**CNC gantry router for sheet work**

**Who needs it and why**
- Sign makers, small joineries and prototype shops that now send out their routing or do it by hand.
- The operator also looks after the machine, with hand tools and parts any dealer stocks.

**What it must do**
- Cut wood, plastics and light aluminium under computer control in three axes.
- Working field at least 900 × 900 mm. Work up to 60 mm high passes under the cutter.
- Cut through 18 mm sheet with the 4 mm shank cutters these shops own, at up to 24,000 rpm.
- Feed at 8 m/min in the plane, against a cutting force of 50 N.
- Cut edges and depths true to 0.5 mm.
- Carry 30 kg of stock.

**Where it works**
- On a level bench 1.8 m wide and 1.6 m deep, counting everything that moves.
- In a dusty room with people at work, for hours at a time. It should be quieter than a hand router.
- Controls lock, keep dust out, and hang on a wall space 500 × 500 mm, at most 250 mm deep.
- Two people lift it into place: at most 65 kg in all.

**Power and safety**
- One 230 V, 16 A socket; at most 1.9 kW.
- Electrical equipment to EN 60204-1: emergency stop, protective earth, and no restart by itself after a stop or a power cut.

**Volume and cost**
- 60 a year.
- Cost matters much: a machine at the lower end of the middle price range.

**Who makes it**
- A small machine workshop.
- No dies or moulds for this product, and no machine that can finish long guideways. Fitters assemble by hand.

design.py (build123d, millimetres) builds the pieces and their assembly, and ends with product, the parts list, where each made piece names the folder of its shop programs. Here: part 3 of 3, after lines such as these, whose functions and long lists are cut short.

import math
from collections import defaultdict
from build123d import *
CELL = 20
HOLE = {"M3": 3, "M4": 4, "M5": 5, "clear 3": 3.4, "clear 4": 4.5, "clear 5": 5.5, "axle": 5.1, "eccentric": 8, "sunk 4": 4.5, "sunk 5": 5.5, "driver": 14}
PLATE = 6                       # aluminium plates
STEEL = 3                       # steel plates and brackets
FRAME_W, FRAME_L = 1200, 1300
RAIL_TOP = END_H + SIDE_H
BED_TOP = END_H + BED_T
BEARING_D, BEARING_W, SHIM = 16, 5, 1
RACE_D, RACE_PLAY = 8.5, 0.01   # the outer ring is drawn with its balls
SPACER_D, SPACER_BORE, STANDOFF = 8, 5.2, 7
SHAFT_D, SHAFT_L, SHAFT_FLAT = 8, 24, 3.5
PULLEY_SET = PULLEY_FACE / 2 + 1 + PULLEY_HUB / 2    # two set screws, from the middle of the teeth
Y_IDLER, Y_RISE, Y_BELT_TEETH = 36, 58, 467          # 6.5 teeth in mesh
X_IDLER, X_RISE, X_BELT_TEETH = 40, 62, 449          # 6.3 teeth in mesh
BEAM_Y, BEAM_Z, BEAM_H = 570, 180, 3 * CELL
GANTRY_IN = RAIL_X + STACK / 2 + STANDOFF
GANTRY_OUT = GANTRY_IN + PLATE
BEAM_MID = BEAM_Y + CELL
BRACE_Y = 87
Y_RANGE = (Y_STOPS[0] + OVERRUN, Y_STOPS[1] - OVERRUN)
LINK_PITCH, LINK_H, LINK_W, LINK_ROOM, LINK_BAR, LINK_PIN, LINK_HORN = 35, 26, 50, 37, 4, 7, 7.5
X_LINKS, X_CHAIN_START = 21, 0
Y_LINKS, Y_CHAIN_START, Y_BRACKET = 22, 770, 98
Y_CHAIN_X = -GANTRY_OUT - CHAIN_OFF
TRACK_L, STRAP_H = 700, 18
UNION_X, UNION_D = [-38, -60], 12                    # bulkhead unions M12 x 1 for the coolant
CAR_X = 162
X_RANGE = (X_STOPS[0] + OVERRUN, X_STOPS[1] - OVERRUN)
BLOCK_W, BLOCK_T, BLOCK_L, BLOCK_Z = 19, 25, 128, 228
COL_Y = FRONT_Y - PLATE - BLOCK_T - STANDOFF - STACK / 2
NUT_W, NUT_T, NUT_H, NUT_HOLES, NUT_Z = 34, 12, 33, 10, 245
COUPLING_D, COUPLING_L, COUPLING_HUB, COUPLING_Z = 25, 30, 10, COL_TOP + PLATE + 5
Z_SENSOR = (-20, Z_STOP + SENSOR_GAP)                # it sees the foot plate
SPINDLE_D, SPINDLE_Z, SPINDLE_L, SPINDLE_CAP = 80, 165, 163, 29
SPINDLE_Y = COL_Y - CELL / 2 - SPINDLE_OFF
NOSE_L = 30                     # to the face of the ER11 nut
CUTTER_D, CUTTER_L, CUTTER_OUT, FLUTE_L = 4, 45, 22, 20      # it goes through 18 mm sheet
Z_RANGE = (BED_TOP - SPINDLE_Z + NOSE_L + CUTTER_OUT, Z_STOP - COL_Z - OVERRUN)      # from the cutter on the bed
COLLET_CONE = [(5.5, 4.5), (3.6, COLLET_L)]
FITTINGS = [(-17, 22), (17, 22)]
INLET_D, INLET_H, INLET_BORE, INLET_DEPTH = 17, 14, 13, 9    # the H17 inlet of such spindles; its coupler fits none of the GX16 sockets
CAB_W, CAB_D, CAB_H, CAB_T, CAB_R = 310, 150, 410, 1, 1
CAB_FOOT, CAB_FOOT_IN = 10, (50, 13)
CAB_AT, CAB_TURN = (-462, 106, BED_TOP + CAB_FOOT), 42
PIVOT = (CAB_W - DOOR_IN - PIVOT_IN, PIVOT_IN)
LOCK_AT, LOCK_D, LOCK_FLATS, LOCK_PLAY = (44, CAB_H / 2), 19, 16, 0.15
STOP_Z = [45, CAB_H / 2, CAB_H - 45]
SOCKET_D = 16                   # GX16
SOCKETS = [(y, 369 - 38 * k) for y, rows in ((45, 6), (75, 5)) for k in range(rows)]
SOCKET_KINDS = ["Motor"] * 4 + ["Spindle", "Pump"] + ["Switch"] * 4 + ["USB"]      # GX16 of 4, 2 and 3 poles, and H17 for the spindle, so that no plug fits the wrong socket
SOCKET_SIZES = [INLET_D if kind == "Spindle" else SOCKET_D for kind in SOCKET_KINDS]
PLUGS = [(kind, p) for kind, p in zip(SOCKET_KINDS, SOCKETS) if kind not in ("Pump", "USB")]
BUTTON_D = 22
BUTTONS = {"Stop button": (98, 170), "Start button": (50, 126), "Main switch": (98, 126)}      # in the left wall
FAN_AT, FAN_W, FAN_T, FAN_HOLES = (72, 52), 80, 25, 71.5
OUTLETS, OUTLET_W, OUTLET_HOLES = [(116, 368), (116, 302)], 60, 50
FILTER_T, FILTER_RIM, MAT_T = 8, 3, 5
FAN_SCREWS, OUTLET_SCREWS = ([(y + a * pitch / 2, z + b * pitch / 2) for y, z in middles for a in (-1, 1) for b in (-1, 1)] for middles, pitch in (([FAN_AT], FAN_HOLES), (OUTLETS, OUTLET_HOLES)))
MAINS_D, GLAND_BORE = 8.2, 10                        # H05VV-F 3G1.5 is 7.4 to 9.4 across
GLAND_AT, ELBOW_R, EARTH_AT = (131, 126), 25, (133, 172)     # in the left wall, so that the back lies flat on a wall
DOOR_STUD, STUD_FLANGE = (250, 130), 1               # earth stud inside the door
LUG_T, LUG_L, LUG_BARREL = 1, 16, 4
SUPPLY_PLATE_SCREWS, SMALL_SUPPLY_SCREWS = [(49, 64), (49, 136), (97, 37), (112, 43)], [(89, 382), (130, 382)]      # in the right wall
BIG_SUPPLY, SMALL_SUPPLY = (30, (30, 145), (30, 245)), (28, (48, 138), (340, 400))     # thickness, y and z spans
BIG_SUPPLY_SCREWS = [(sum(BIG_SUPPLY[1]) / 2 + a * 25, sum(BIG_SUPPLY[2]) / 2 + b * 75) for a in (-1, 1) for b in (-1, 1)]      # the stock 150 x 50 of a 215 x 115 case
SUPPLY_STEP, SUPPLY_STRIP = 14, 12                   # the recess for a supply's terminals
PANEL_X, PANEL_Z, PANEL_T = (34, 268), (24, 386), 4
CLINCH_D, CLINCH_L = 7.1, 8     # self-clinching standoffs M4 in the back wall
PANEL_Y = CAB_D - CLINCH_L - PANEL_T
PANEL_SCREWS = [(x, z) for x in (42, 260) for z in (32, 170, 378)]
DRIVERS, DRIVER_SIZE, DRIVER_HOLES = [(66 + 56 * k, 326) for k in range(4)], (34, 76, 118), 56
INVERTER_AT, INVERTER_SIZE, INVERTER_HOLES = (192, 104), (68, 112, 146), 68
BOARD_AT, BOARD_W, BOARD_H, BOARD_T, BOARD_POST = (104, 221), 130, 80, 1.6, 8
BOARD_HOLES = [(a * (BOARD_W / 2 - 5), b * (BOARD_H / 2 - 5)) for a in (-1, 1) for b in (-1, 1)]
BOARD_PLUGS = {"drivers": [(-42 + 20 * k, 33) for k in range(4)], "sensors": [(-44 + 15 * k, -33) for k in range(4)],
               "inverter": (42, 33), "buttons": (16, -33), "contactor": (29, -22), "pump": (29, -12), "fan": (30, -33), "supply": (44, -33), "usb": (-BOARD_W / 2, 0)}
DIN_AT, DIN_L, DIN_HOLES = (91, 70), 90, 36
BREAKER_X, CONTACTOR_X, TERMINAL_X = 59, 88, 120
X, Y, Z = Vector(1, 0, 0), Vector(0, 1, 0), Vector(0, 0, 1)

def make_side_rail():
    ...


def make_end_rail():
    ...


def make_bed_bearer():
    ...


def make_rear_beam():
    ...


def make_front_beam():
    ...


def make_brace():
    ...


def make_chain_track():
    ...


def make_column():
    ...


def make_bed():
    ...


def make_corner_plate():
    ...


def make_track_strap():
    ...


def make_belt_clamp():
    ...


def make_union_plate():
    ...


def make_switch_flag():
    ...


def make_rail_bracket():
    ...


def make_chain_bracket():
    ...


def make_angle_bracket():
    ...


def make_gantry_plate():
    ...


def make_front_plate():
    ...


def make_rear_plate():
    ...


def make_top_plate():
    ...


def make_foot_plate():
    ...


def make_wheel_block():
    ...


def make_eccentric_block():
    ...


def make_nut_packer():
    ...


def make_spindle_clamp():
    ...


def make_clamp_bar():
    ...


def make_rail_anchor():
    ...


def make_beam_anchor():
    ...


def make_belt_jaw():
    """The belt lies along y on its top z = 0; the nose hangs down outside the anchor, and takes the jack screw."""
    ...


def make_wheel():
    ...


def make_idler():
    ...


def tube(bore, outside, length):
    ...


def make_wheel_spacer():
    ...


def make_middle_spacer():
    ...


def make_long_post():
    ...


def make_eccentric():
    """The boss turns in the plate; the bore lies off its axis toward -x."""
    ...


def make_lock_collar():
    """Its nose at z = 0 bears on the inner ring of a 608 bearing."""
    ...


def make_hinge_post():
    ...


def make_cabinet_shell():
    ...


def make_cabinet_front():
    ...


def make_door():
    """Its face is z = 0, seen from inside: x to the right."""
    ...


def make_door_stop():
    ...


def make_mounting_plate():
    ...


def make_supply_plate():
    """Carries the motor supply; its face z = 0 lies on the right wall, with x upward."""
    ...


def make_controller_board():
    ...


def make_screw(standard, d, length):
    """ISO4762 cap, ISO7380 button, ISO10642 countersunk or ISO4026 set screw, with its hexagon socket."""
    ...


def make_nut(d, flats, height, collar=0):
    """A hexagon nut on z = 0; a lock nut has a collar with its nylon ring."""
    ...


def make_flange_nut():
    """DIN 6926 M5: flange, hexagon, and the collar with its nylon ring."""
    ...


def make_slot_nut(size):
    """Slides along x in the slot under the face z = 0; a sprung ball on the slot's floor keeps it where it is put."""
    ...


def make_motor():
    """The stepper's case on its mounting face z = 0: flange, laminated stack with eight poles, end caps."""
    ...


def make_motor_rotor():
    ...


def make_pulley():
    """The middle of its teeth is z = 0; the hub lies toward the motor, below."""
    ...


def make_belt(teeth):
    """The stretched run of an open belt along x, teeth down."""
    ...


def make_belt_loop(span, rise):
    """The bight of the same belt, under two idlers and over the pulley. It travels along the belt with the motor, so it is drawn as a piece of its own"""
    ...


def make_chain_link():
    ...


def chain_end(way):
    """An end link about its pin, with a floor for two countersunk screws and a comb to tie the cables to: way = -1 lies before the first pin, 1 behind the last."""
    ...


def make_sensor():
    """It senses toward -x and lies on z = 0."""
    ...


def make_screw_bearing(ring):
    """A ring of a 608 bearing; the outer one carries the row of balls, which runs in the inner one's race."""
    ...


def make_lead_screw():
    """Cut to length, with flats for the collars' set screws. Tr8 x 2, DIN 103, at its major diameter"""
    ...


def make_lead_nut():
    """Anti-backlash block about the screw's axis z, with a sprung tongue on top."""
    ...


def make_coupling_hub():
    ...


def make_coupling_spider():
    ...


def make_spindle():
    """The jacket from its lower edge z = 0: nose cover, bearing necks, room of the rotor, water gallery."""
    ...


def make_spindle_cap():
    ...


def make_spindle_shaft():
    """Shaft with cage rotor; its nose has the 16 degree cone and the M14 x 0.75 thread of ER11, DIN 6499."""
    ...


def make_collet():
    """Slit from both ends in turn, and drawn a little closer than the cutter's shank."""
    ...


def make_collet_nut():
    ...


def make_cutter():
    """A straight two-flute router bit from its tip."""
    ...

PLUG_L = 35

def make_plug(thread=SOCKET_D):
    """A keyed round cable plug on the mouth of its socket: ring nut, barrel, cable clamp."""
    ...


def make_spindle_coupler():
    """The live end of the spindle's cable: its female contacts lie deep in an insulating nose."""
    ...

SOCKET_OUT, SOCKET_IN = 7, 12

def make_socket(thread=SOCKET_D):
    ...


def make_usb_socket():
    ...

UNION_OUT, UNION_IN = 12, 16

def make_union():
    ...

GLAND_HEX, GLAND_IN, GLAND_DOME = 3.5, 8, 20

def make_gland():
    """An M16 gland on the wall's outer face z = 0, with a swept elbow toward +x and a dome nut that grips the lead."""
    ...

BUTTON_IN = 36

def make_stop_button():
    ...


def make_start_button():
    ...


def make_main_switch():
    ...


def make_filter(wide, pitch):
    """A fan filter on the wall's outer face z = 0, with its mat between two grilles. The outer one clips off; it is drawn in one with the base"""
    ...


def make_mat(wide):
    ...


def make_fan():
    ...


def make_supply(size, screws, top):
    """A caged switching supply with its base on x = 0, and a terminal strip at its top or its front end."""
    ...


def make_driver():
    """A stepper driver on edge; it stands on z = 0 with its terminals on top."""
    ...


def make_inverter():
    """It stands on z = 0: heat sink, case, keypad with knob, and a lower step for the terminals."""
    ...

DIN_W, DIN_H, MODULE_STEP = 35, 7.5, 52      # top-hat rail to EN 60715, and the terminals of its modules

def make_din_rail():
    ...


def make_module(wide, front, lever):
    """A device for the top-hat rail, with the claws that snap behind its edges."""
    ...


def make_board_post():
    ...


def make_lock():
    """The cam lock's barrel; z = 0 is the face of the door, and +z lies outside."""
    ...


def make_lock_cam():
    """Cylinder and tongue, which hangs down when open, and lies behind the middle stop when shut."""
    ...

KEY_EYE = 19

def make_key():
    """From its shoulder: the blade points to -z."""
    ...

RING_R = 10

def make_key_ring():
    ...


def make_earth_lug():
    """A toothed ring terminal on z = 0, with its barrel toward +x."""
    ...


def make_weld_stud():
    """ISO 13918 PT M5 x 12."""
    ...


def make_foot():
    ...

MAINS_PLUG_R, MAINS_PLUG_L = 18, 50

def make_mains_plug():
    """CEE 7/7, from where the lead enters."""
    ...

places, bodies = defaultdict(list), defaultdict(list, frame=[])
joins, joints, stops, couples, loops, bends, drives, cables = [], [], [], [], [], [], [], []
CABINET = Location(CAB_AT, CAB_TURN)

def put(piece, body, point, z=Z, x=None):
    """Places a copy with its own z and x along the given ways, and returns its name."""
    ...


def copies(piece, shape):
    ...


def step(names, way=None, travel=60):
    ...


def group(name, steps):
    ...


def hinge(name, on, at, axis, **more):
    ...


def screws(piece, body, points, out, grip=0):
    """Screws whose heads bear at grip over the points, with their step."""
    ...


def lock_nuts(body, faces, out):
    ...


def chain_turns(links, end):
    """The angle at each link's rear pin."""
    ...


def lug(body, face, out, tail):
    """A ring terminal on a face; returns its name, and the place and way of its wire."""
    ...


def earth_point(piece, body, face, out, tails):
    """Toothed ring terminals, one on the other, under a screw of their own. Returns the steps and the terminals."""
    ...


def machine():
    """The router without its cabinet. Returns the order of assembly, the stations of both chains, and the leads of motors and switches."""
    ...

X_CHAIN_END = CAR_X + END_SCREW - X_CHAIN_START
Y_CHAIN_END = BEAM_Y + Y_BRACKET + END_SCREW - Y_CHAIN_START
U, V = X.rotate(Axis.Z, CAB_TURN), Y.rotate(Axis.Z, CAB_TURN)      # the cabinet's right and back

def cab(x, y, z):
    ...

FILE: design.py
def cabinet(leads):
    """Shell, electrics and door. Returns the steps."""
    def place(piece, point, z=Z, x=U, body="cabinet"):
        return put(piece, body, point, z, x)

    def through_front(names, *moves):
        return {**step(names), "path": [list(move) for move in (*moves, -V * 200)]}

    shell, front = place("Cabinet shell", CABINET), place("Cabinet front", cab(CAB_W / 2, CAB_T, CAB_H / 2), -V)
    catches = [place("Door stop", cab(0, 0, z - STEEL / 2)) for z in STOP_Z]
    posts = [place("Hinge post", cab(*PIVOT, z), way) for z, way in ((CAB_T, Z), (CAB_H - CAB_T, -Z))]
    feet = [place("Foot", cab(x, y, 0)) for x in (CAB_FOOT_IN[0], CAB_W - CAB_FOOT_IN[0]) for y in (CAB_FOOT_IN[1], CAB_D - CAB_FOOT_IN[1])]
    joins.extend([[front, shell, "weld"], *[[part, front, "weld"] for part in catches + posts], *[[stop, shell, "weld"] for stop in catches]])      # TIG welds, also down the shell's four corners
    joins.extend([foot, shell, "glue"] for foot in feet)      # self-adhesive
    standoffs = [place("Clinch standoff", cab(x, CAB_D, z), -V) for x, z in PANEL_SCREWS]
    joins.extend([standoff, shell, "press"] for standoff in standoffs)
    steps = [group("cabinet front", [step(front), step(catches + posts, V, 30)]), step(shell), step("@cabinet front", -V), step(standoffs, V, 15), step(feet, -Z, 15)]
    # Left wall: mains gland, earth stud, sockets, fan and filters
    gland, earth = cab(0, *GLAND_AT), cab(0, *EARTH_AT)
    bond, leads["outer stud"] = earth_point("Button screw M5x12", "cabinet", earth, -U, [Z - V * 0.9, Z + V * 0.2])
    leads["inner stud"] = lug("cabinet", earth + U * CAB_T, U, -Z)
    sockets = [place(f"{kind} socket", cab(0, *p), -U, V) for kind, p in zip(SOCKET_KINDS, SOCKETS)]
    steps += [step(place("Gland", gland, -U, -Z), -U, 20), step(place("Gland nut", gland + U * CAB_T, U, V), U, 20),
              *bond, step(leads["inner stud"][0], U, 15), lock_nuts("cabinet", [earth + U * (CAB_T + LUG_T)], U),
              step(sockets, -U, 20), step([place("Socket nut" if d == SOCKET_D else "Socket nut M17", cab(CAB_T, *p), U, V) for p, d in zip(SOCKETS, SOCKET_SIZES)], U, 20),
              through_front(place("Fan", cab(CAB_T, *FAN_AT), U, V), U * 40, Z * 30)]
    for kind, middles, piece, points, grip, inward in (("Inlet", [FAN_AT], "Button screw M4x40", FAN_SCREWS, CAB_T + FAN_T, Z), ("Outlet", OUTLETS, "Button screw M4x16", OUTLET_SCREWS, CAB_T, -Z)):
        steps += [*[step([place(f"{kind} {part}", cab(0, *p), -U, V) for part in ("filter", "mat")], -U, 20) for p in middles],
                  screws(piece, "cabinet", [cab(0, *p) for p in points], -U, FILTER_T), through_front([place("Nut M4", cab(grip, *p), U, V) for p in points], U * 30, inward * 30)]
    # Right wall: the two supplies, the large one on its plate
    wall = cab(CAB_W - CAB_T, 0, 0)
    steps += [group("motor supply", [step(place("Motor supply", wall - U * PLATE)), step(place("Supply plate", wall, -U, Z), U, 20),
                                     screws("Sunk screw M4x10", "cabinet", [cab(CAB_W - CAB_T, *p) for p in BIG_SUPPLY_SCREWS], U)]),
              through_front("@motor supply", -V * 6, -U * 40, Z * 30), through_front(place("Control supply", wall), -U * 40, -Z * 30),
              screws("Button screw M4x6", "cabinet", [cab(CAB_W, *p) for p in SUPPLY_PLATE_SCREWS + SMALL_SUPPLY_SCREWS], U)]

    # The mounting plate is filled on the bench; the switches follow it
    def on_panel(x, z, height=0):
        return cab(x, PANEL_Y - height, z)

    board_posts = [on_panel(BOARD_AT[0] + a, BOARD_AT[1] + b) for a, b in BOARD_HOLES]
    rail = place("DIN rail", on_panel(*DIN_AT), -V)
    modules = [place(piece, on_panel(x, DIN_AT[1]), -V) for piece, x in (("Breaker", BREAKER_X), ("Contactor", CONTACTOR_X), ("Terminal block", TERMINAL_X))]
    joins.extend([module, rail, "snap"] for module in modules)
    units = [(x, z + s * DRIVER_HOLES) for x, z in DRIVERS for s in (-1, 1)] + [(INVERTER_AT[0], INVERTER_AT[1] + s * INVERTER_HOLES) for s in (-1, 1)]
    panel = group("panel", [step(place("Mounting plate", on_panel(0, 0, -PANEL_T), -V)), step([place("Board post", p, -V) for p in board_posts], -V, 20),
                            step(place("Controller board", on_panel(*BOARD_AT, BOARD_POST), -V), -V, 20), screws("Cap screw M3x6", "cabinet", board_posts, -V, BOARD_POST + BOARD_T),
                            step([place("Driver", on_panel(*p), -V) for p in DRIVERS] + [place("Inverter", on_panel(*INVERTER_AT), -V), rail], -V),
                            screws("Cap screw M4x8", "cabinet", [on_panel(*p) for p in units], -V, 3),
                            screws("Button screw M4x6", "cabinet", [on_panel(DIN_AT[0] + s * DIN_HOLES, DIN_AT[1]) for s in (-1, 1)], -V, 1), step(modules, -V)])
    steps += [panel, step("@panel", -V, 160), screws("Cap screw M4x10", "cabinet", [on_panel(*p) for p in PANEL_SCREWS], -V),
              step([place(piece, cab(0, *p), -U, V) for piece, p in BUTTONS.items()], -U), through_front([place("Button nut", cab(CAB_T, *p), U, V) for p in BUTTONS.values()], U * 45)]
    # The door swings on two screws that stand out of posts under the roof and over the floor
    lock = cab(LOCK_AT[0], 0, LOCK_AT[1])
    eye = lock - V * (3 + KEY_EYE)
    hung = eye - Z * 2 * RING_R
    barrel = [place("Lock", lock, -V, U, "door")]
    cam = [place("Lock cam", lock, -V, U, "lock"), place("Key", lock - V * 3, -V, U, "lock")]
    ring, spare = place("Key ring", eye - Z * RING_R, V, U, "lock"), place("Key", hung - Z * KEY_EYE, Z, U, "lock")
    joins.extend([[ring, cam[1], "linked"], [spare, ring, "linked"]])
    leaf, seat = place("Door", cab(CAB_W / 2, 0, CAB_H / 2), V, -U, "door"), cab(DOOR_STUD[0], CAB_T + STUD_FLANGE, DOOR_STUD[1])
    stud, leads["door stud"] = place("Weld stud", seat - V * STUD_FLANGE, V, U, "door"), lug("door", seat, V, -Z)
    joins.append([stud, leaf, "weld"])
    door = group("door", [step(leaf), step(stud, V, 15), step(leads["door stud"][0], V, 15), lock_nuts("door", [seat + V * LUG_T], V),
                          step(barrel, -V, 30), step(place("Lock nut M19", lock + V * CAB_T, V, U, "door"), V, 30),
                          step(cam[0], V, 35), step(cam[1], -V, 25), step(spare, -V, 25), {"put": [ring], "in_place": "opened"}])
    steps += [door, step("@door", -V),
              screws("Button screw M5x30", "cabinet", [cab(*PIVOT, 0)], -Z), screws("Button screw M5x30", "cabinet", [cab(*PIVOT, CAB_H)], Z)]
    plugs = [place(f"{kind} plug", cab(-SOCKET_OUT, *p), -U, V) for kind, p in PLUGS]
    joints.append({"name": "cabinet", "type": "slide", "on": "frame", "moves": "cabinet", "at": list(CAB_AT), "axis": list(Z), "range": [0, CAB_LIFT], "loose": True})
    hinge("door", "cabinet", cab(*PIVOT, 0), Z, range=[0, DOOR_SWING], holds_by="hand")
    hinge("lock", "door", lock, V, range=[0, 90])
    return [group("cabinet", steps), step("@cabinet", Z), step(plugs, -U, 20), step(put("Mains plug", "frame", MAINS_PLUG_AT, MAINS_PLUG_WAY, MAINS_PLUG_WAY.cross(Z)), Z)]


CAB_LIFT, DOOR_SWING = 550, 100
MAINS_PLUG_AT, MAINS_PLUG_WAY = Vector(-340, -185, MAINS_PLUG_R), X.rotate(Axis.Z, -35)


# ---------------------------------------------------------------- cables and hoses

# Diameter, and place in the chains' section (across, toward the inside of the bend): spindle power lies far from the switches' leads
LANES = {"spindle": (8, -14, 0), "earth": (3.5, -14, 6.5), "hose in": (6, -6.5, 3.5), "hose out": (6, -6.5, -3.5), "x": (6, 0, 3.5), "z": (6, 0, -3.5), "y left": (6, 6.5, 3.5), "y right": (6, 6.5, -3.5),
         "x home": (3.5, 12, 2.2), "z home": (3.5, 12, -2.2), "y left home": (3.5, 16, 2.2), "y right home": (3.5, 16, -2.2)}
PLUGGED = ["x", "y left", "y right", "z", "spindle", "x home", "y left home", "y right home", "z home"]      # in the order of the sockets


def way(body, point, heading):
    return [body, [round(v, 2) for v in Vector(point)], [round(v, 4) for v in Vector(heading).normalized()]]


def lug_end(body, terminal, sense=-1):
    """Where a wire ends in a ring terminal, or with sense = 1 leaves it."""
    _, point, tail = terminal
    return way(body, point, tail * sense)


def over_bench(k, d):
    """The k-th cable of the bundle that falls from the cabinet and lies on the bench."""
    return [way("frame", (-800 + 9 * k, -10 + 6 * k, 150 - 16 * (k % 5)), Vector(-0.7, 0, -1)), way("frame", (-890 + 10 * k, 150, d / 2), Y), way("frame", (-790 + 9 * k, 380, d / 2), Y + X * 0.6)]


def in_lane(name, stations):
    _, across, inward = LANES[name]
    return [way(body, point + side * across + heading.cross(side) * inward, heading) for body, point, heading, side in stations]


def laid(body, corners, radius):
    """Straight runs between corners, bent round each."""
    corners = [Vector(p) for p in corners]
    runs = [(b - a).normalized() for a, b in zip(corners, corners[1:])]
    through = [way(body, corners[0], runs[0])]
    for corner, a, b in zip(corners[1:], runs, runs[1:]):
        reach = radius * math.tan(math.radians(a.get_angle(b)) / 2)
        through += [way(body, corner - a * reach, a), way(body, corner + b * reach, b)]
    return through + [way(body, corners[-1], runs[-1])]


def harness(y_stations, x_stations, leads):
    """From the plugs of the cabinet over the bench, through both chains, to each motor and switch.
    Cable ties, which hold them to the combs of the end links and to the brace, aren't drawn"""
    brace, car = Vector(0, BEAM_Y + BRACE_Y, BEAM_Z + CELL + LINK_H / 2), Vector(CAR_X, 0, 0)
    over_plate = [("gantry", Vector(Y_CHAIN_X, BEAM_Y + 40, 232), Z, Vector(-0.8, 0.6, 0)), ("gantry", brace + Vector(-GANTRY_OUT + 4, 0, 55), X, Y)]
    cap = Vector(CAR_X, SPINDLE_Y, SPINDLE_Z + SPINDLE_L + SPINDLE_CAP)
    onto_track, onto_brace = [("frame", Vector(Y_CHAIN_X, FRAME_L - TRACK_L - 30, CELL + LINK_H / 2), Y, -X)], [("gantry", brace + X * -505, X, Y)]
    for name, (d, across, inward) in LANES.items():
        if name == "earth":
            continue
        if name in PLUGGED:
            k = PLUGGED.index(name)
            y, z = PLUGS[k][1]
            through = [way("cabinet", cab(-SOCKET_OUT - PLUG_L, y, z), -U), way("cabinet", cab(-120 + 4 * (k % 5), y - 10, z - 45), -U - Z * 0.9), *over_bench(k, d), *in_lane(name, onto_track)]
        else:
            k = name == "hose out"
            through = [way("frame", leads["hoses"][k], Y), way("frame", (Y_CHAIN_X - 22 - 8 * k, 668, 45), Y + X * 0.7 + Z * 0.2)]
        through += in_lane(name, y_stations)
        if name.startswith("y left"):
            out = -1
        else:
            through += in_lane(name, over_plate)
        if name.startswith("y right"):
            out, low = 1, BEAM_Z + (13 if d > 4 else 5)
            through += [way("gantry", (-500, brace.Y + 28, 216), X - Z * 0.2), way("gantry", (-380, brace.Y + 29, low), X), way("gantry", (500, brace.Y + 29, low), X),
                        way("gantry", (GANTRY_IN, BEAM_Y + 128, low + 10), X + Z * 0.3), way("gantry", (GANTRY_OUT + 32, BEAM_Y + 90, low + 32), -Y)]
        if name.startswith("y"):
            end, heading = leads[name]
            through += [way("gantry", (out * (GANTRY_OUT + 40), BEAM_Y + 28, 140 if d > 4 else 110), -Z - Y * 0.4)]
            through += [way("gantry", end + Vector(-out * 14, 24, -34), Vector(out * 0.5, -1, 0))] if d > 4 else []
        else:
            through += in_lane(name, onto_brace + x_stations)
        if name == "x":
            end, heading = leads[name]
            through += [way("carriage", car + Vector(-68, 675, 331), Vector(0, 0.53, -0.85))]
        elif name == "z":
            end, heading = leads[name]
            through += [way("carriage", car + Vector(-78, 642, 392), Vector(-0.7, -0.4, 1)), way("column", car + Vector(-106, 612, 485), Vector(0.1, -0.2, 1))]
        elif name == "x home":
            end, heading = leads[name]
            through += [way("carriage", car + Vector(-64, 660, 335), -Z - Y * 0.3), way("carriage", car + Vector(-44, 648, 262), X * 0.6 - Z), way("carriage", car + Vector(-14, 636, 250), X * 0.3 + Z * 0.4 - Y * 0.6)]
        elif name == "z home":
            end, heading = leads[name]
            through += [way("carriage", car + Vector(-56, 630, 366), -Y - Z * 0.2), way("carriage", car + Vector(Z_SENSOR[0], end.Y, 305), -Z)]
        elif name == "spindle":
            end, heading = cap + Z * (INLET_H + PLUG_L), Z
            through += [way("carriage", car + Vector(-48, 628, 402), Vector(-0.1, -0.4, 1)), way("column", car + Vector(-50, 530, 492), Vector(0.4, -1, -0.4))]
        elif name.startswith("hose"):
            k = name == "hose out"
            end, heading = cap + Vector(*FITTINGS[k], 19), Z
            through += [way("carriage", car + Vector(-42 - 8 * k, 634, 395), Vector(-0.1, -0.4, 1)), way("column", car + Vector(-48 - 7 * k, 525, 452 + 12 * k), Vector(0.3, -1, 0))]
        body = "gantry" if name.startswith("y") else "carriage" if name == "x" or "home" in name else "column"
        cables.append({"d": d, "finish": "clear" if "hose" in name else "black rubber", "through": through + [way(body, end, -heading)]})
    # Earth: from the cabinet to the frame, and from the cabinet to gantry, carriage and column in turn
    (to_frame, to_gantry), gantry, carriage = leads["outer stud"], leads["gantry earth"], leads["carriage earth"]
    for through in ([lug_end("cabinet", to_frame, 1), way("cabinet", cab(-30, 106, 196), -U - V * 0.3), way("cabinet", cab(-110, 80, 160), -U - V * 0.5 - Z * 0.6), *over_bench(9, 3.5)[:2],
                     way("frame", (-745, 600, 2), Y), way("frame", (-720, FRAME_L - 50, 2), Y), way("frame", (-670, FRAME_L + 20, 60), X + Z), lug_end("frame", leads["frame earth"])],
                    [lug_end("cabinet", to_gantry, 1), way("cabinet", cab(-30, 130, 204), -U - V * 0.3), way("cabinet", cab(-110, 90, 166), -U - V * 0.6 - Z * 0.6), *over_bench(10, 3.5),
                     *in_lane("earth", onto_track + y_stations), lug_end("gantry", gantry[0])],
                    [lug_end("gantry", gantry[1], 1), *in_lane("earth", over_plate[1:] + onto_brace + x_stations), way("carriage", car + Vector(-47, 630, 336), -Z - Y * 0.4), lug_end("carriage", carriage[0])],
                    [lug_end("carriage", carriage[1], 1), way("carriage", car + Vector(-70, 622, 340), Z), way("carriage", car + Vector(-72, 618, 392), Z), way("column", car + Vector(-62, 612, 452), Vector(0.4, -0.5, 1)),
                     lug_end("column", leads["column earth"])]):
        cables.append({"d": LANES["earth"][0], "finish": "black rubber", "through": through})

def cabinet_wiring(leads):
    """The mains lead, and the wiring inside, which crosses in front of the units.
    Behind the main switch a brown cable holds live and neutral, a red one plus and minus; a cable with several cores ends at one of its terminals"""
    def wire(d, colour, *corners):
        cables.append({"d": d, "finish": f"{colour} plastic", "through": laid("cabinet", [cab(*p) for p in corners], 3.2 * d)})

    def across(d, colour, a, b, depth):
        wire(d, colour, a, (a[0], depth, a[2]), (b[0], depth, b[2]), b)

    def board(kind, k=None):
        x, z = BOARD_PLUGS[kind] if k is None else BOARD_PLUGS[kind][k]
        return BOARD_AT[0] + x, PANEL_Y - BOARD_POST - BOARD_T, BOARD_AT[1] + z

    def module(x, top):
        return x, PANEL_Y - MODULE_STEP, DIN_AT[1] + (32 if top else -32)

    def earth(k):
        return module(TERMINAL_X + 6 * (k % 4 - 1.5), k < 4)

    def inverter(x):
        return INVERTER_AT[0] + x, PANEL_Y - INVERTER_SIZE[1] + 42, INVERTER_AT[1] - 50

    def switch(piece, y=0, z=0):
        return BUTTON_IN, BUTTONS[piece][0] + y, BUTTONS[piece][1] + z

    def to_supply(d, colour, start, size, place, depth):
        """Over the inverter to the gap beside the supplies, and from there to the terminal at y = place on the large one, or z = place on the small one."""
        x = CAB_W - CAB_T - size[0] + SUPPLY_STEP / 2 - (PLATE if size is BIG_SUPPLY else 0)
        past = [(140, depth, 200), (235, depth, 200)] if start[2] < 200 else []
        last = [(x - 22, depth, 272), (x, place, 272), (x, place, size[2][1] - SUPPLY_STRIP)] if size is BIG_SUPPLY else [(x - 26, depth, place), (x, depth, place), (x, size[1][0] + SUPPLY_STRIP, place)]
        wire(d, colour, start, (start[0], depth, start[2]), *past, *last)

    inside, (gy, gz), under = SOCKET_IN, GLAND_AT, 4.5 - CAB_FOOT
    elbow, split = -GLAND_HEX - ELBOW_R, (GLAND_IN + 12, gy, gz)
    lead = [way("frame", MAINS_PLUG_AT, -MAINS_PLUG_WAY), way("frame", (-438, -98, 50), Vector(-0.7, 0.8, 0.4)), way("frame", (-486, 10, BED_TOP + 16), Y - Z * 0.1),
            way("cabinet", cab(74, -8, under), U + V * 0.4), way("cabinet", cab(104, 70, under), V), way("cabinet", cab(66, 114, under), -U), way("cabinet", cab(4, 118, under), V * 0.2 - U),
            way("cabinet", cab(elbow, gy - 3, 26), Z + V * 0.15), way("cabinet", cab(elbow, gy, gz - ELBOW_R - GLAND_DOME), Z), way("cabinet", cab(elbow, gy, gz - ELBOW_R), Z),
            way("cabinet", cab(elbow + ELBOW_R * (1 - 0.5 ** 0.5), gy, gz - ELBOW_R * (1 - 0.5 ** 0.5)), Z + U), way("cabinet", cab(-GLAND_HEX, gy, gz), U), way("cabinet", cab(*split), U)]
    cables.append({"d": MAINS_D, "finish": "white rubber", "through": lead})
    for colour, z in (("brown", 4), ("blue", -4)):
        end = switch("Main switch", 5, z)
        wire(3, colour, split, (50, gy, gz), (50, *end[1:]), end)
    wire(3, "green", split, (earth(0)[0], gy, gz), (earth(0)[0], 64, gz), (earth(0)[0], 64, earth(0)[2]), earth(0))
    start = switch("Main switch", -5)
    wire(4, "brown", start, (BREAKER_X, *start[1:]), (BREAKER_X, start[1], DIN_AT[1] + 41))
    across(4, "brown", module(BREAKER_X + 4, False), module(CONTACTOR_X + 9, False), 56)
    across(4, "brown", module(CONTACTOR_X + 9, True), inverter(-22), 44)
    across(3, "green", earth(7), inverter(-30), 50)
    to_supply(4, "brown", module(CONTACTOR_X, True), BIG_SUPPLY, 44, 44)
    to_supply(3, "green", earth(1), BIG_SUPPLY, 52, 49)
    to_supply(3, "brown", module(BREAKER_X - 4, False), SMALL_SUPPLY, 350, 38)
    to_supply(3, "green", earth(2), SMALL_SUPPLY, 358, 34)
    to_supply(3, "red", board("supply"), SMALL_SUPPLY, 380, 30)
    # Shell and door each have an earth wire and a stud of their own
    stud = (CAB_T + LUG_BARREL / 2, EARTH_AT[0], EARTH_AT[1] - LUG_L)
    wire(3, "green", earth(3), (earth(3)[0], 66, earth(3)[2]), (earth(3)[0], 66, 144), (earth(3)[0], stud[1], 144), (*stud[:2], 144), stud)
    cables.append({"d": 3, "finish": "green plastic", "through": [way("cabinet", cab(*earth(6)), -V), way("cabinet", cab(160, 52, 26), U), way("cabinet", cab(240, 40, 30), U - V * 0.4),
                                                                  way("cabinet", cab(260, 20, 62), Z), lug_end("door", leads["door stud"])]})
    top, sockets = PANEL_Y - DRIVER_SIZE[1], defaultdict(list)
    for kind, place in zip(SOCKET_KINDS, SOCKETS):
        sockets[kind].append(place)
    for k, (x, z) in enumerate(DRIVERS):
        y, high = sockets["Motor"][k]
        wire(4, "black", (inside, y, high), (inside + 16, y, high), (inside + 32, 32, (high + z - 28) / 2), (x + 6, 32, z - 28), (x + 6, top, z - 28))
        across(3, "grey", board("drivers", k), (x + 6, top, z + 28), 24)
        y, high = sockets["Switch"][k]
        end, run = board("sensors", k), inside + 30 - 4 * k
        wire(3, "black", (inside, y, high), (run, y, high), (run, y, end[2]), (end[0], y, end[2]), end)
        to_supply(3, "red", (x + 6, top, z - 8), BIG_SUPPLY, 80 + 8 * k, 40 + 4 * k)
    (y, high), end = sockets["Spindle"][0], inverter(0)
    wire(5, "black", (inside, y, high), (146, y, high), (146, y, end[2]), (end[0], y, end[2]), end)
    (y, high), end = sockets["Pump"][0], board("pump")
    wire(3, "red", (inside, y, high), (50, y, high), (end[0], 70, end[2]), end)
    (y, high), (x, depth, z) = sockets["USB"][0], board("usb")
    wire(3, "blue", (inside, y, high), (x - 14, y, high), (x - 14, depth - 4, z), (x, depth - 4, z))      # into the USB socket of the plug-in module, at the board's edge
    end = board("inverter")
    wire(3, "grey", end, (end[0], 56, end[2]), (end[0], 56, 60), (inverter(-12)[0], 52, inverter(0)[2]), inverter(-12))
    x, depth, z = board("buttons")
    for k, (piece, side) in enumerate((piece, side) for piece in ("Stop button", "Start button") for side in (5, -5)):
        start, pin = switch(piece, side), x + 2.5 * (k - 1.5)
        wire(1.5, "yellow", start, (70, *start[1:]), (pin, start[1], z), (pin, depth, z))
    across(3, "yellow", board("contactor"), module(CONTACTOR_X - 9, True), 58)
    x, depth, z = board("fan")
    for colour, side in (("red", -1.25), ("black", 1.25)):
        y = FAN_AT[0] - side
        wire(1.5, colour, (CAB_T + FAN_T, y, FAN_AT[1] + 39), (42, y, FAN_AT[1] + 39), (42, y, 150), (x + side, y, z), (x + side, depth, z))


BENT = {"x": 10, "y": 9}


def show():
    def rolled(name, links, end, shift):
        turns = zip(chain_turns(links, end + shift), chain_turns(links, end))
        return {f"{name} link {k}": round(now - drawn, 3) for k, (now, drawn) in enumerate(turns, 1) if k not in (BENT[name], links)}

    moves, x, y, stride, strides = [{"move": {"cabinet": CAB_LIFT}, "seconds": 0.6}, {"move": {"z": (Z_RANGE[0] + 2) / 2, "spindle": 1440}, "seconds": 1.6}], 0, 0, LINK_PITCH / 2, 10
    for dx, dy in ((-1, -1), (-1, 1), (1, 1), (1, -1)):
        for _ in range(strides):
            x, y = x + dx * stride, y + dy * stride
            moves.append({"move": {"x": x, "y": y, "spindle": 1440 + 180 * (len(moves) - 1), **rolled("x", X_LINKS, X_CHAIN_END, x), **rolled("y", Y_LINKS, Y_CHAIN_END, y)}, "seconds": 0.135, "steady": True})
    return moves


# Standard, diameter and length
SCREWS = {f"{kind} M{d}x{length}": (standard, d, length) for kind, standard, sizes in (
    ("Cap screw", "ISO4762", [(3, 6), (3, 14), (4, 8), (4, 10), (4, 18), (4, 55), (5, 8), (5, 16), (5, 20), (5, 30), (5, 35), (5, 70)]),
    ("Button screw", "ISO7380", [(4, 6), (4, 16), (4, 40), (5, 8), (5, 12), (5, 30)]), ("Sunk screw", "ISO10642", [(4, 10), (5, 8), (5, 16), (5, 20), (5, 30)]),
    ("Set screw", "ISO4026", [(4, 5), (4, 8), (4, 16), (5, 6)])) for d, length in sizes}


def screw_copies(piece):
    return copies(piece, make_screw(*SCREWS[piece]))


def made(material, finish, *names):
    return {name: {"folder": name.lower().replace(" ", "_"), "material": material, "finish": finish} for name in names}


def bought(name, material, finish, **more):
    return {"bought": name, "material": material, "finish": finish, **more}


def thread(male, d, pitch, start, end):
    return {"male": male, "d": d, "pitch": pitch, "from": list(start), "to": list(end)}


def panel_nut(name, d, pitch, height, material="brass C360", finish="chrome"):
    return bought(name, material, finish, threads=[thread(False, d, pitch, (0, 0, 0), (0, 0, height))])


def supply_threads(holes):
    return [thread(False, 4, 0.7, (0, y, z), (-7, y, z)) for y, z in holes]


POLES = {"Motor": ("GX16", SOCKET_D, "4 poles, keyed, 250 V"), "Spindle": ("H17", INLET_D, "3 poles and leading earth, keyed, 400 V 10 A"), "Switch": ("GX16", SOCKET_D, "3 poles, keyed, 250 V")}
STEPPER = "stepper motor NEMA 23, 82 long, 1.8 deg, 4 A, 2.45 Nm"
SPINDLE = "water-cooled spindle motor 80 mm, 1.5 kW, 220 V, 400 Hz, ER11"
LEAD_SCREW = "lead screw Tr8x2, cut to length with flats, with anti-backlash nut block"
COUPLING = "jaw coupling D25 L30, 8 x 8"
CHAIN = "drag chain 18 x 37, R55, with end links and strain-relief combs"
LOCK = "cam lock 19 x 24 with two keys"
BELT = "open timing belt HTD 3M, 15 wide, polyurethane with steel cords"


if __name__ == "__main__":
    order, y_stations, x_stations, leads = machine()
    order += cabinet(leads)
    harness(y_stations, x_stations, leads)
    cabinet_wiring(leads)
    assembly = Compound(children=[
        *copies("Side rail", make_side_rail()),  # Side rail
        *copies("End rail", make_end_rail()),  # End rail
        *copies("Bed bearer", make_bed_bearer()),  # Bed bearer
        *copies("Bed", make_bed()),  # Bed
        *copies("Corner plate", make_corner_plate()),  # Corner plate
        *copies("Angle bracket", make_angle_bracket()),  # Angle bracket
        *copies("Switch flag", make_switch_flag()),  # Switch flag
        *copies("Rail bracket", make_rail_bracket()),  # Rail bracket
        *copies("Rail anchor", make_rail_anchor()),  # Rail anchor
        *copies("Belt clamp", make_belt_clamp()),  # Belt clamp
        *copies("Belt jaw", make_belt_jaw()),  # Belt jaw
        *copies("Chain track", make_chain_track()),  # Chain track
        *copies("Track strap", make_track_strap()),  # Track strap
        *copies("Union plate", make_union_plate()),  # Union plate
        *copies("Gantry plate", make_gantry_plate()),  # Gantry plate
        *copies("Front beam", make_front_beam()),  # Front beam
        *copies("Rear beam", make_rear_beam()),  # Rear beam
        *copies("Brace", make_brace()),  # Brace
        *copies("Beam anchor", make_beam_anchor()),  # Beam anchor
        *copies("Chain bracket", make_chain_bracket()),  # Chain bracket
        *copies("Front plate", make_front_plate()),  # Front plate
        *copies("Rear plate", make_rear_plate()),  # Rear plate
        *copies("Wheel block", make_wheel_block()),  # Wheel block
        *copies("Eccentric block", make_eccentric_block()),  # Eccentric block
        *copies("Nut packer", make_nut_packer()),  # Nut packer
        *copies("Column", make_column()),  # Column
        *copies("Top plate", make_top_plate()),  # Top plate
        *copies("Foot plate", make_foot_plate()),  # Foot plate
        *copies("Lock collar", make_lock_collar()),  # Lock collar
        *copies("Spindle clamp", make_spindle_clamp()),  # Spindle clamp
        *copies("Clamp bar", make_clamp_bar()),  # Clamp bar
        *copies("Wheel", make_wheel()),  # Wheel
        *copies("Idler", make_idler()),  # Idler
        *copies("Wheel spacer", make_wheel_spacer()),  # Wheel spacer
        *copies("Middle spacer", make_middle_spacer()),  # Middle spacer
        *copies("Eccentric", make_eccentric()),  # Eccentric
        *copies("Long post", make_long_post()),  # Long post
        *copies("Cabinet shell", make_cabinet_shell()),  # Cabinet shell
        *copies("Cabinet front", make_cabinet_front()),  # Cabinet front
        *copies("Door", make_door()),  # Door
        *copies("Door stop", make_door_stop()),  # Door stop
        *copies("Hinge post", make_hinge_post()),  # Hinge post
        *copies("Mounting plate", make_mounting_plate()),  # Mounting plate
        *copies("Supply plate", make_supply_plate()),  # Supply plate
        *copies("Controller board", make_controller_board()),  # Controller board
        *copies("Motor", make_motor()),  # Motor
        *copies("Motor rotor", make_motor_rotor()),  # Motor rotor
        *copies("Pulley", make_pulley()),  # Pulley
        *copies("Y belt", make_belt(Y_BELT_TEETH)),  # Y belt
        *copies("Y belt loop", make_belt_loop(Y_IDLER, Y_RISE)),  # Y belt loop
        *copies("X belt", make_belt(X_BELT_TEETH)),  # X belt
        *copies("X belt loop", make_belt_loop(X_IDLER, X_RISE)),  # X belt loop
        *copies("Lead screw", make_lead_screw()),  # Lead screw
        *copies("Lead nut", make_lead_nut()),  # Lead nut
        *copies("Coupling hub", make_coupling_hub()),  # Coupling hub
        *copies("Coupling spider", make_coupling_spider()),  # Coupling spider
        *copies("Spindle", make_spindle()),  # Spindle
        *copies("Spindle cap", make_spindle_cap()),  # Spindle cap
        *copies("Spindle shaft", make_spindle_shaft()),  # Spindle shaft
        *copies("Collet nut", make_collet_nut()),  # Collet nut
        *copies("Collet", make_collet()),  # Collet
        *copies("Cutter", make_cutter()),  # Cutter
        *copies("Wheel bearing outer", tube(RACE_D + RACE_PLAY, BEARING_D, BEARING_W)),  # Wheel bearing outer
        *copies("Wheel bearing inner", tube(5, RACE_D, BEARING_W)),  # Wheel bearing inner
        *copies("Screw bearing outer", make_screw_bearing("outer")),  # Screw bearing outer
        *copies("Screw bearing inner", make_screw_bearing("inner")),  # Screw bearing inner
        *copies("Chain link", make_chain_link()),  # Chain link
        *copies("Chain fixed end", chain_end(-1)),  # Chain fixed end
        *copies("Chain moving end", chain_end(1)),  # Chain moving end
        *copies("Home switch", make_sensor()),  # Home switch
        *copies("Union", make_union()),  # Union
        *copies("Union nut", make_nut(UNION_D, 14, 3)),  # Union nut
        *copies("Motor plug", make_plug()),  # Motor plug
        *copies("Spindle plug", make_plug(INLET_D)),  # Spindle plug
        *copies("Spindle coupler", make_spindle_coupler()),  # Spindle coupler
        *copies("Switch plug", make_plug()),  # Switch plug
        *copies("Motor socket", make_socket()),  # Motor socket
        *copies("Spindle socket", make_socket(INLET_D)),  # Spindle socket
        *copies("Pump socket", make_socket()),  # Pump socket
        *copies("Switch socket", make_socket()),  # Switch socket
        *copies("USB socket", make_usb_socket()),  # USB socket
        *copies("Socket nut", make_nut(SOCKET_D, 19, 3)),  # Socket nut
        *copies("Socket nut M17", make_nut(INLET_D, 20, 3)),  # Socket nut M17
        *copies("Stop button", make_stop_button()),  # Stop button
        *copies("Start button", make_start_button()),  # Start button
        *copies("Main switch", make_main_switch()),  # Main switch
        *copies("Button nut", make_nut(BUTTON_D, 26, 5)),  # Button nut
        *copies("Fan", make_fan()),  # Fan
        *copies("Inlet filter", make_filter(FAN_W, FAN_HOLES)),  # Inlet filter
        *copies("Inlet mat", make_mat(FAN_W)),  # Inlet mat
        *copies("Outlet filter", make_filter(OUTLET_W, OUTLET_HOLES)),  # Outlet filter
        *copies("Outlet mat", make_mat(OUTLET_W)),  # Outlet mat
        *copies("Gland", make_gland()),  # Gland
        *copies("Gland nut", make_nut(16, 20, 5)),  # Gland nut
        *copies("Motor supply", make_supply(BIG_SUPPLY, BIG_SUPPLY_SCREWS, True)),  # Motor supply
        *copies("Control supply", make_supply(SMALL_SUPPLY, SMALL_SUPPLY_SCREWS, False)),  # Control supply
        *copies("Driver", make_driver()),  # Driver
        *copies("Inverter", make_inverter()),  # Inverter
        *copies("DIN rail", make_din_rail()),  # DIN rail
        *copies("Breaker", make_module(18, 70, True)),  # Breaker
        *copies("Contactor", make_module(36, 66, False)),  # Contactor
        *copies("Terminal block", make_module(24, MODULE_STEP + 2, False)),  # Terminal block
        *copies("Board post", make_board_post()),  # Board post
        *copies("Clinch standoff", tube(HOLE["M4"], CLINCH_D, CLINCH_L)),  # Clinch standoff
        *copies("Lock", make_lock()),  # Lock
        *copies("Lock cam", make_lock_cam()),  # Lock cam
        *copies("Lock nut M19", make_nut(LOCK_D, 22, 3)),  # Lock nut M19
        *copies("Key", make_key()),  # Key
        *copies("Key ring", make_key_ring()),  # Key ring
        *copies("Earth lug", make_earth_lug()),  # Earth lug
        *copies("Weld stud", make_weld_stud()),  # Weld stud
        *copies("Foot", make_foot()),  # Foot
        *copies("Mains plug", make_mains_plug()),  # Mains plug
        *copies("Slot nut", make_slot_nut("M5")),  # Slot nut
        *copies("Slot nut M4", make_slot_nut("M4")),  # Slot nut M4
        *copies("Shim", tube(5.1, SPACER_D, SHIM)),  # Shim
        *copies("Washer", tube(5.3, 10, 1)),  # Washer
        *copies("Large washer", tube(5.3, 15, 1.2)),  # Large washer
        *copies("Flange nut", make_flange_nut()),  # Flange nut
        *copies("Nut M4", make_nut(4, 7, 3.2)),  # Nut M4
        *screw_copies("Cap screw M3x6"),  # Cap screw M3x6
        *screw_copies("Cap screw M3x14"),  # Cap screw M3x14
        *screw_copies("Cap screw M4x8"),  # Cap screw M4x8
        *screw_copies("Cap screw M4x10"),  # Cap screw M4x10
        *screw_copies("Cap screw M4x18"),  # Cap screw M4x18
        *screw_copies("Cap screw M4x55"),  # Cap screw M4x55
        *screw_copies("Cap screw M5x8"),  # Cap screw M5x8
        *screw_copies("Cap screw M5x16"),  # Cap screw M5x16
        *screw_copies("Cap screw M5x20"),  # Cap screw M5x20
        *screw_copies("Cap screw M5x30"),  # Cap screw M5x30
        *screw_copies("Cap screw M5x35"),  # Cap screw M5x35
        *screw_copies("Cap screw M5x70"),  # Cap screw M5x70
        *screw_copies("Button screw M4x6"),  # Button screw M4x6
        *screw_copies("Button screw M4x16"),  # Button screw M4x16
        *screw_copies("Button screw M4x40"),  # Button screw M4x40
        *screw_copies("Button screw M5x8"),  # Button screw M5x8
        *screw_copies("Button screw M5x12"),  # Button screw M5x12
        *screw_copies("Button screw M5x30"),  # Button screw M5x30
        *screw_copies("Sunk screw M4x10"),  # Sunk screw M4x10
        *screw_copies("Sunk screw M5x8"),  # Sunk screw M5x8
        *screw_copies("Sunk screw M5x16"),  # Sunk screw M5x16
        *screw_copies("Sunk screw M5x20"),  # Sunk screw M5x20
        *screw_copies("Sunk screw M5x30"),  # Sunk screw M5x30
        *screw_copies("Set screw M4x5"),  # Set screw M4x5
        *screw_copies("Set screw M4x8"),  # Set screw M4x8
        *screw_copies("Set screw M4x16"),  # Set screw M4x16
        *screw_copies("Set screw M5x6"),  # Set screw M5x6
    ])

    product = {
        "name": "CNC gantry router",
        "yearly": 60,
        "pieces": {
            **made("aluminium 6063-T6", "aluminium", "Side rail", "End rail", "Bed bearer", "Chain track", "Front beam", "Rear beam", "Brace", "Column"),
            **made("aluminium 6063-T6", "black anodised", "Angle bracket"),
            **made("aluminium 6061-T6", "black anodised", "Gantry plate", "Front plate", "Rear plate", "Top plate", "Foot plate", "Wheel block", "Eccentric block", "Nut packer", "Spindle clamp", "Clamp bar"),
            **made("aluminium 6061-T6", "aluminium", "Idler", "Wheel spacer", "Middle spacer", "Long post", "Belt jaw", "Mounting plate", "Supply plate"),
            **made("mild steel S235", "black paint", "Corner plate", "Rail bracket", "Belt clamp", "Track strap", "Union plate", "Chain bracket"),
            **made("structural steel S355", "black paint", "Switch flag"),
            **made("free-cutting steel 11SMnPb30", "zinc steel", "Eccentric", "Lock collar"),
            **made("aluminium 6061-T6", "white paint", "Rail anchor", "Beam anchor"),
            **made("acetal (POM)", "black plastic", "Wheel"),
            **made("plywood", "#3b2c2e paint", "Bed"),
            **made("steel DC01", "#dde3e1 paint", "Cabinet shell", "Cabinet front", "Door"),
            **made("mild steel S235", "#dde3e1 paint", "Door stop", "Hinge post"),
            **made("FR4", "green plastic", "Controller board"),
            "Motor": bought(STEPPER, "steel", "#242426 paint", grams=850),
            "Motor rotor": bought(STEPPER, "steel", "steel", grams=370),
            "Pulley": bought("timing pulley HTD 3M, 20 teeth, bore 8", "aluminium 6061-T6", "aluminium",
                             threads=[thread(False, 4, 0.7, *[out * r - Z * PULLEY_SET for r in (SHAFT_D / 2, 9)]) for out in (X, Y)]),
            # Each belt is one length from anchor to anchor, which leaves the straight only between its idlers; it is listed as run and bight
            **{name: bought(f"{BELT}: stretched run", "TPU", "white plastic", flexible=True) for name in ("Y belt", "X belt")},
            **{name: bought(f"{BELT}: its bight over the pulley", "TPU", "white plastic", flexible=True) for name in ("Y belt loop", "X belt loop")},
            "Lead screw": bought(LEAD_SCREW, "stainless steel 304", "steel"),
            "Lead nut": bought(LEAD_SCREW, "acetal (POM)", "black plastic", threads=[thread(False, 5, 0.8, (s * NUT_HOLES, -NUT_T / 2, 0), (s * NUT_HOLES, NUT_T / 2, 0)) for s in (-1, 1)]),
            "Coupling hub": bought(COUPLING, "aluminium 6061-T6", "aluminium", threads=[thread(False, 4, 0.7, (SHAFT_D / 2, 0, COUPLING_HUB / 2), (COUPLING_D / 2, 0, COUPLING_HUB / 2))]),
            "Coupling spider": bought(COUPLING, "TPU", "#c81e3c plastic"),
            "Spindle": bought(SPINDLE, "stainless steel 304", "stainless steel", grams=3000),
            "Spindle cap": bought(SPINDLE, "aluminium 6061-T6", "#b9b49f paint", grams=350, threads=[thread(True, INLET_D, 1, (0, 0, SPINDLE_CAP + 7), (0, 0, SPINDLE_CAP + INLET_H))]),
            "Spindle shaft": bought(SPINDLE, "steel", "steel", grams=780, threads=[thread(True, 14, 0.75, (0, 0, COLLET_CONE[0][1] - NOSE_L), (0, 0, -13))]),
            "Collet nut": bought("collet nut ER11", "steel", "blackened steel", threads=[thread(False, 14, 0.75, (0, 0, 14), (0, 0, 3))]),
            "Collet": bought("clamping collet ER11, 4 mm", "spring steel", "steel"),
            "Cutter": bought("carbide router bit 4 x 45, two flutes 20 long", "steel", "steel"),
            **{f"Wheel bearing {ring}": {"bought": "BEARING 625"} for ring in ("outer", "inner")},
            **{f"Screw bearing {ring}": {"bought": "BEARING 608"} for ring in ("outer", "inner")},
            **{name: bought(CHAIN, "PA6", "#34363c plastic") for name in ("Chain link", "Chain fixed end", "Chain moving end")},
            "Home switch": bought("inductive proximity switch 12 V, 4 mm on all metals, NPN, normally closed", "PBT-GF30", "black plastic"),
            "Union": bought("bulkhead push-in union for 6 mm hose", "brass C360", "chrome", threads=[thread(True, UNION_D, 1, (0, 0, 0), (0, 0, -UNION_IN))]),
            "Union nut": panel_nut("panel nut M12 x 1", UNION_D, 1, 3),
            **{f"{kind} plug": bought(f"{series} cable plug with ring nut and cable clamp, male, {poles}", "zinc", "chrome", grams=18,
                                      threads=[thread(False, d, 1, (0, 0, -5), (0, 0, 0))]) for kind, (series, d, poles) in POLES.items()},
            "Spindle coupler": bought("H17 cable coupler with ring nut and cable clamp, shrouded female contacts, 3 poles and leading earth, keyed, 400 V 10 A", "zinc", "chrome", grams=25,
                                      threads=[thread(False, INLET_D, 1, (0, 0, -5), (0, 0, 0))]),
            **{f"{kind} socket": bought(f"{series} panel socket, female, {poles}", "zinc", "chrome", grams=10,
                                        threads=[thread(True, d, 1, (0, 0, 0), (0, 0, -8)), thread(True, d, 1, (0, 0, 1.5), (0, 0, SOCKET_OUT))]) for kind, (series, d, poles) in POLES.items()},
            "Pump socket": bought("GX16 panel socket, female, 2 poles, keyed, 250 V", "zinc", "chrome", grams=10, threads=[thread(True, SOCKET_D, 1, (0, 0, 0), (0, 0, -8))]),
            "USB socket": bought("USB-B panel socket M16", "PA6", "black plastic", threads=[thread(True, SOCKET_D, 1, (0, 0, 0), (0, 0, -8))]),
            "Socket nut": panel_nut("panel nut M16 x 1", SOCKET_D, 1, 3),
            "Socket nut M17": panel_nut("panel nut M17 x 1", INLET_D, 1, 3),
            **{piece: bought(name, "PC", finish, threads=[thread(True, BUTTON_D, 1, (0, 0, 0), (0, 0, -12))]) for piece, name, finish in (
                ("Stop button", "emergency stop button 22 mm, latching, 2 NC, 230 V 6 A", "red plastic"), ("Start button", "flush push button 22 mm, 1 NO, 230 V 6 A", "green plastic"),
                ("Main switch", "rotary main switch for a 22 mm hole, 2 poles, 230 V 20 A", "black plastic"))},
            "Button nut": panel_nut("panel nut M22 x 1", BUTTON_D, 1, 5, "PA6", "black plastic"),
            "Fan": bought("fan 80 x 25, 12 V 2 W", "PBT-GF30", "black plastic", grams=75),
            **{f"{kind} {part}": bought(f"fan filter {wide} x {wide}, finger guard with washable dust mat", material, finish) for kind, wide in (("Inlet", FAN_W), ("Outlet", OUTLET_W))
               for part, material, finish in (("filter", "ABS V0", "black plastic"), ("mat", "foam", "dark grey plastic"))},
            "Gland": bought("cable gland M16 x 1.5 with swept elbow, clamps 5 to 10 mm", "PA6", "grey plastic", threads=[thread(True, SOCKET_D, 1.5, (0, 0, 0), (0, 0, -GLAND_IN))]),
            "Gland nut": panel_nut("gland nut M16 x 1.5", 16, 1.5, 5, "PA6", "grey plastic"),
            "Motor supply": bought("switching power supply 230 V to 36 V 10 A, fused", "aluminium 5052-H32", "aluminium", grams=760, threads=supply_threads(BIG_SUPPLY_SCREWS)),
            "Control supply": bought("switching power supply 230 V to 12 V 2 A, fused", "aluminium 5052-H32", "aluminium", grams=180, threads=supply_threads(SMALL_SUPPLY_SCREWS)),
            "Driver": bought("stepper driver 20 to 50 V, 4.2 A, opto-isolated inputs", "aluminium 6063-T6", "black paint", grams=230),
            "Inverter": bought("frequency inverter 230 V 1.5 kW, 400 Hz", "PC-ABS V0", "#d8d6cc plastic", grams=900),
            "DIN rail": bought("top-hat rail 35 x 7.5", "steel", "zinc steel"),
            "Breaker": bought("circuit breaker with residual-current trip, 2 poles, 230 V C16, 30 mA type F", "PA6 V0", "white plastic", grams=130),
            "Contactor": bought("modular contactor, 4 NO poles, 230 V 25 A, coil 12 V", "PA6 V0", "light grey plastic", grams=200),
            "Terminal block": bought("earth terminal block for top-hat rail, 8 ways", "PA6 V0", "green plastic", grams=130),
            "Board post": bought("hexagon standoff M3 x 8, male and female", "brass C360", "brass", threads=[thread(True, 3, 0.5, (0, 0, 0), (0, 0, -5)), thread(False, 3, 0.5, (0, 0, BOARD_POST), (0, 0, 2))]),
            "Clinch standoff": {"bought": "STANDOFF M4x8"},
            "Lock": bought(LOCK, "zinc", "chrome", threads=[thread(True, LOCK_D, 1, (0, 0, 0), (0, 0, -23))]),
            "Lock cam": bought(LOCK, "steel", "chrome"),
            "Key": bought(LOCK, "nickel silver", "steel"),
            "Lock nut M19": panel_nut("panel nut M19 x 1", LOCK_D, 1, 3, "steel", "zinc steel"),
            "Key ring": bought("key ring 20", "spring steel", "steel"),
            "Earth lug": bought("toothed ring terminal M5 for 2.5 mm2", "copper", "zinc steel"),
            "Weld stud": bought("weld stud ISO 13918 PT M5 x 12", "steel", "copper", threads=[thread(True, 5, 0.8, (0, 0, STUD_FLANGE), (0, 0, 12))]),
            "Foot": {"bought": "FOOT 20x10"},
            "Mains plug": bought("mains plug CEE 7/7, 230 V 16 A, on its lead", "PVC", "white plastic"),
            **{piece: bought(f"sliding T-nut M{d} with spring ball, for 6 mm slot", "steel", "zinc steel", threads=[thread(False, d, pitch, (0, 0, -0.8), (0, 0, -5.5))])
               for piece, d, pitch in (("Slot nut", 5, 0.8), ("Slot nut M4", 4, 0.7))},
            "Shim": bought("precision shim 5 x 8 x 1", "steel", "steel"),
            "Washer": {"bought": "ISO7089 M5"},
            "Large washer": bought("large washer ISO 7093 M5", "steel", "zinc steel"),
            "Flange nut": panel_nut("flanged lock nut DIN 6926 M5", 5, 0.8, 7.1, "steel", "zinc steel"),
            "Nut M4": {"bought": "ISO4032 M4"},
            **{name: {"bought": f"{standard} M{d}x{length}", "finish": "zinc steel"} for name, (standard, d, length) in SCREWS.items()},
        },
        "bodies": dict(bodies),
        "joins": joins,      # axles have lock nuts; screws without one, and set screws, go in with threadlocker
        "joints": [
            {"name": "y", "type": "slide", "on": "frame", "moves": "gantry", "at": [0, BEAM_Y, RAIL_TOP], "axis": list(Y), "range": list(Y_RANGE)},
            {"name": "x", "type": "slide", "on": "gantry", "moves": "carriage", "at": [CAR_X, BEAM_MID, BEAM_Z + BEAM_H / 2], "axis": list(X), "range": list(X_RANGE)},
            {"name": "z", "type": "slide", "on": "carriage", "moves": "column", "at": [CAR_X, COL_Y, BLOCK_Z], "axis": list(Z), "range": list(Z_RANGE)},
            *joints],
        "stops": stops,
        "couples": couples,
        "loops": loops,
        "bends": bends,
        "drives": drives,
        "tools": [{"on": "Cutter-1", "at": [CAR_X, SPINDLE_Y, SPINDLE_Z - NOSE_L - CUTTER_OUT], "payload_kg": 5}],      # 50 N of cutting force
        "carries": [{"on": ["Bed-1"], "newtons": 300}],
        # Supply rails
        #   230 V, 16 A: mains lead, 3 x 1.5 mm2, to main switch and residual-current breaker; from there to the control supply, and through two poles of the contactor to motor supply and inverter.
        #   36 V, 10 A: motor supply to the four drivers, 1 mm2.
        #   12 V, 2 A: control supply to the controller board, which feeds fan, home switches, pump and the contactor's coil. 5 V, 0.15 A: the board's module, for the drivers' inputs.
        #   220 V three-phase, 0 to 400 Hz, 6 A: inverter to spindle. The inverter is set to give at most 1.2 kW. Both couplings of this cable are H17 for 10 A, and have their female contacts on the inverter's side.
        # Loads and inputs
        #   X, left Y and right Y motor, 4 A, and Z motor, set to 2 A: drivers 1 to 4, front sockets 1 to 4, 4 x 0.75 mm2. Both Y cables pass the Y chain; X and Z pass both chains.
        #   Spindle: inverter, front socket 5, shielded 4 x 1 mm2 with earth, the shield under the plugs' cable clamps, both chains. The board gives the inverter run and 0 to 10 V.
        #   X, left Y, right Y and Z home switch: rear sockets 1 to 4, 3 x 0.25 mm2, to the board's inputs. There are no brakes or encoders. Fan: the board's 12 V plug.
        #   Stop and start button: in series with the contactor's coil; the contactor's third pole bridges the start button and holds it in. A stop or a loss of mains cuts
        #     drivers and inverter until start is pressed again. While the contactor is out the board holds its module in reset, so no run command outlasts a stop.
        #   Earth: lead to terminal block, and from there to inverter, both supplies, door and shell; from the shell's stud to the left side rail,
        #     and by 2.5 mm2 through the chains to gantry, carriage and column, which their wheels insulate.
        #   Coolant pump, 12 V 0.4 A: front socket 6, switched with the contactor's coil, so the water runs whenever the inverter is live.
        #   Coolant: from the unions on the base through both chains to the spindle and back. Pump and tank stand apart and are left out
        "cables": cables,
        "order": order,
        "show": show(),
        "spec": {"grams": 55000, "volts": 230, "watts": 1900},
    }
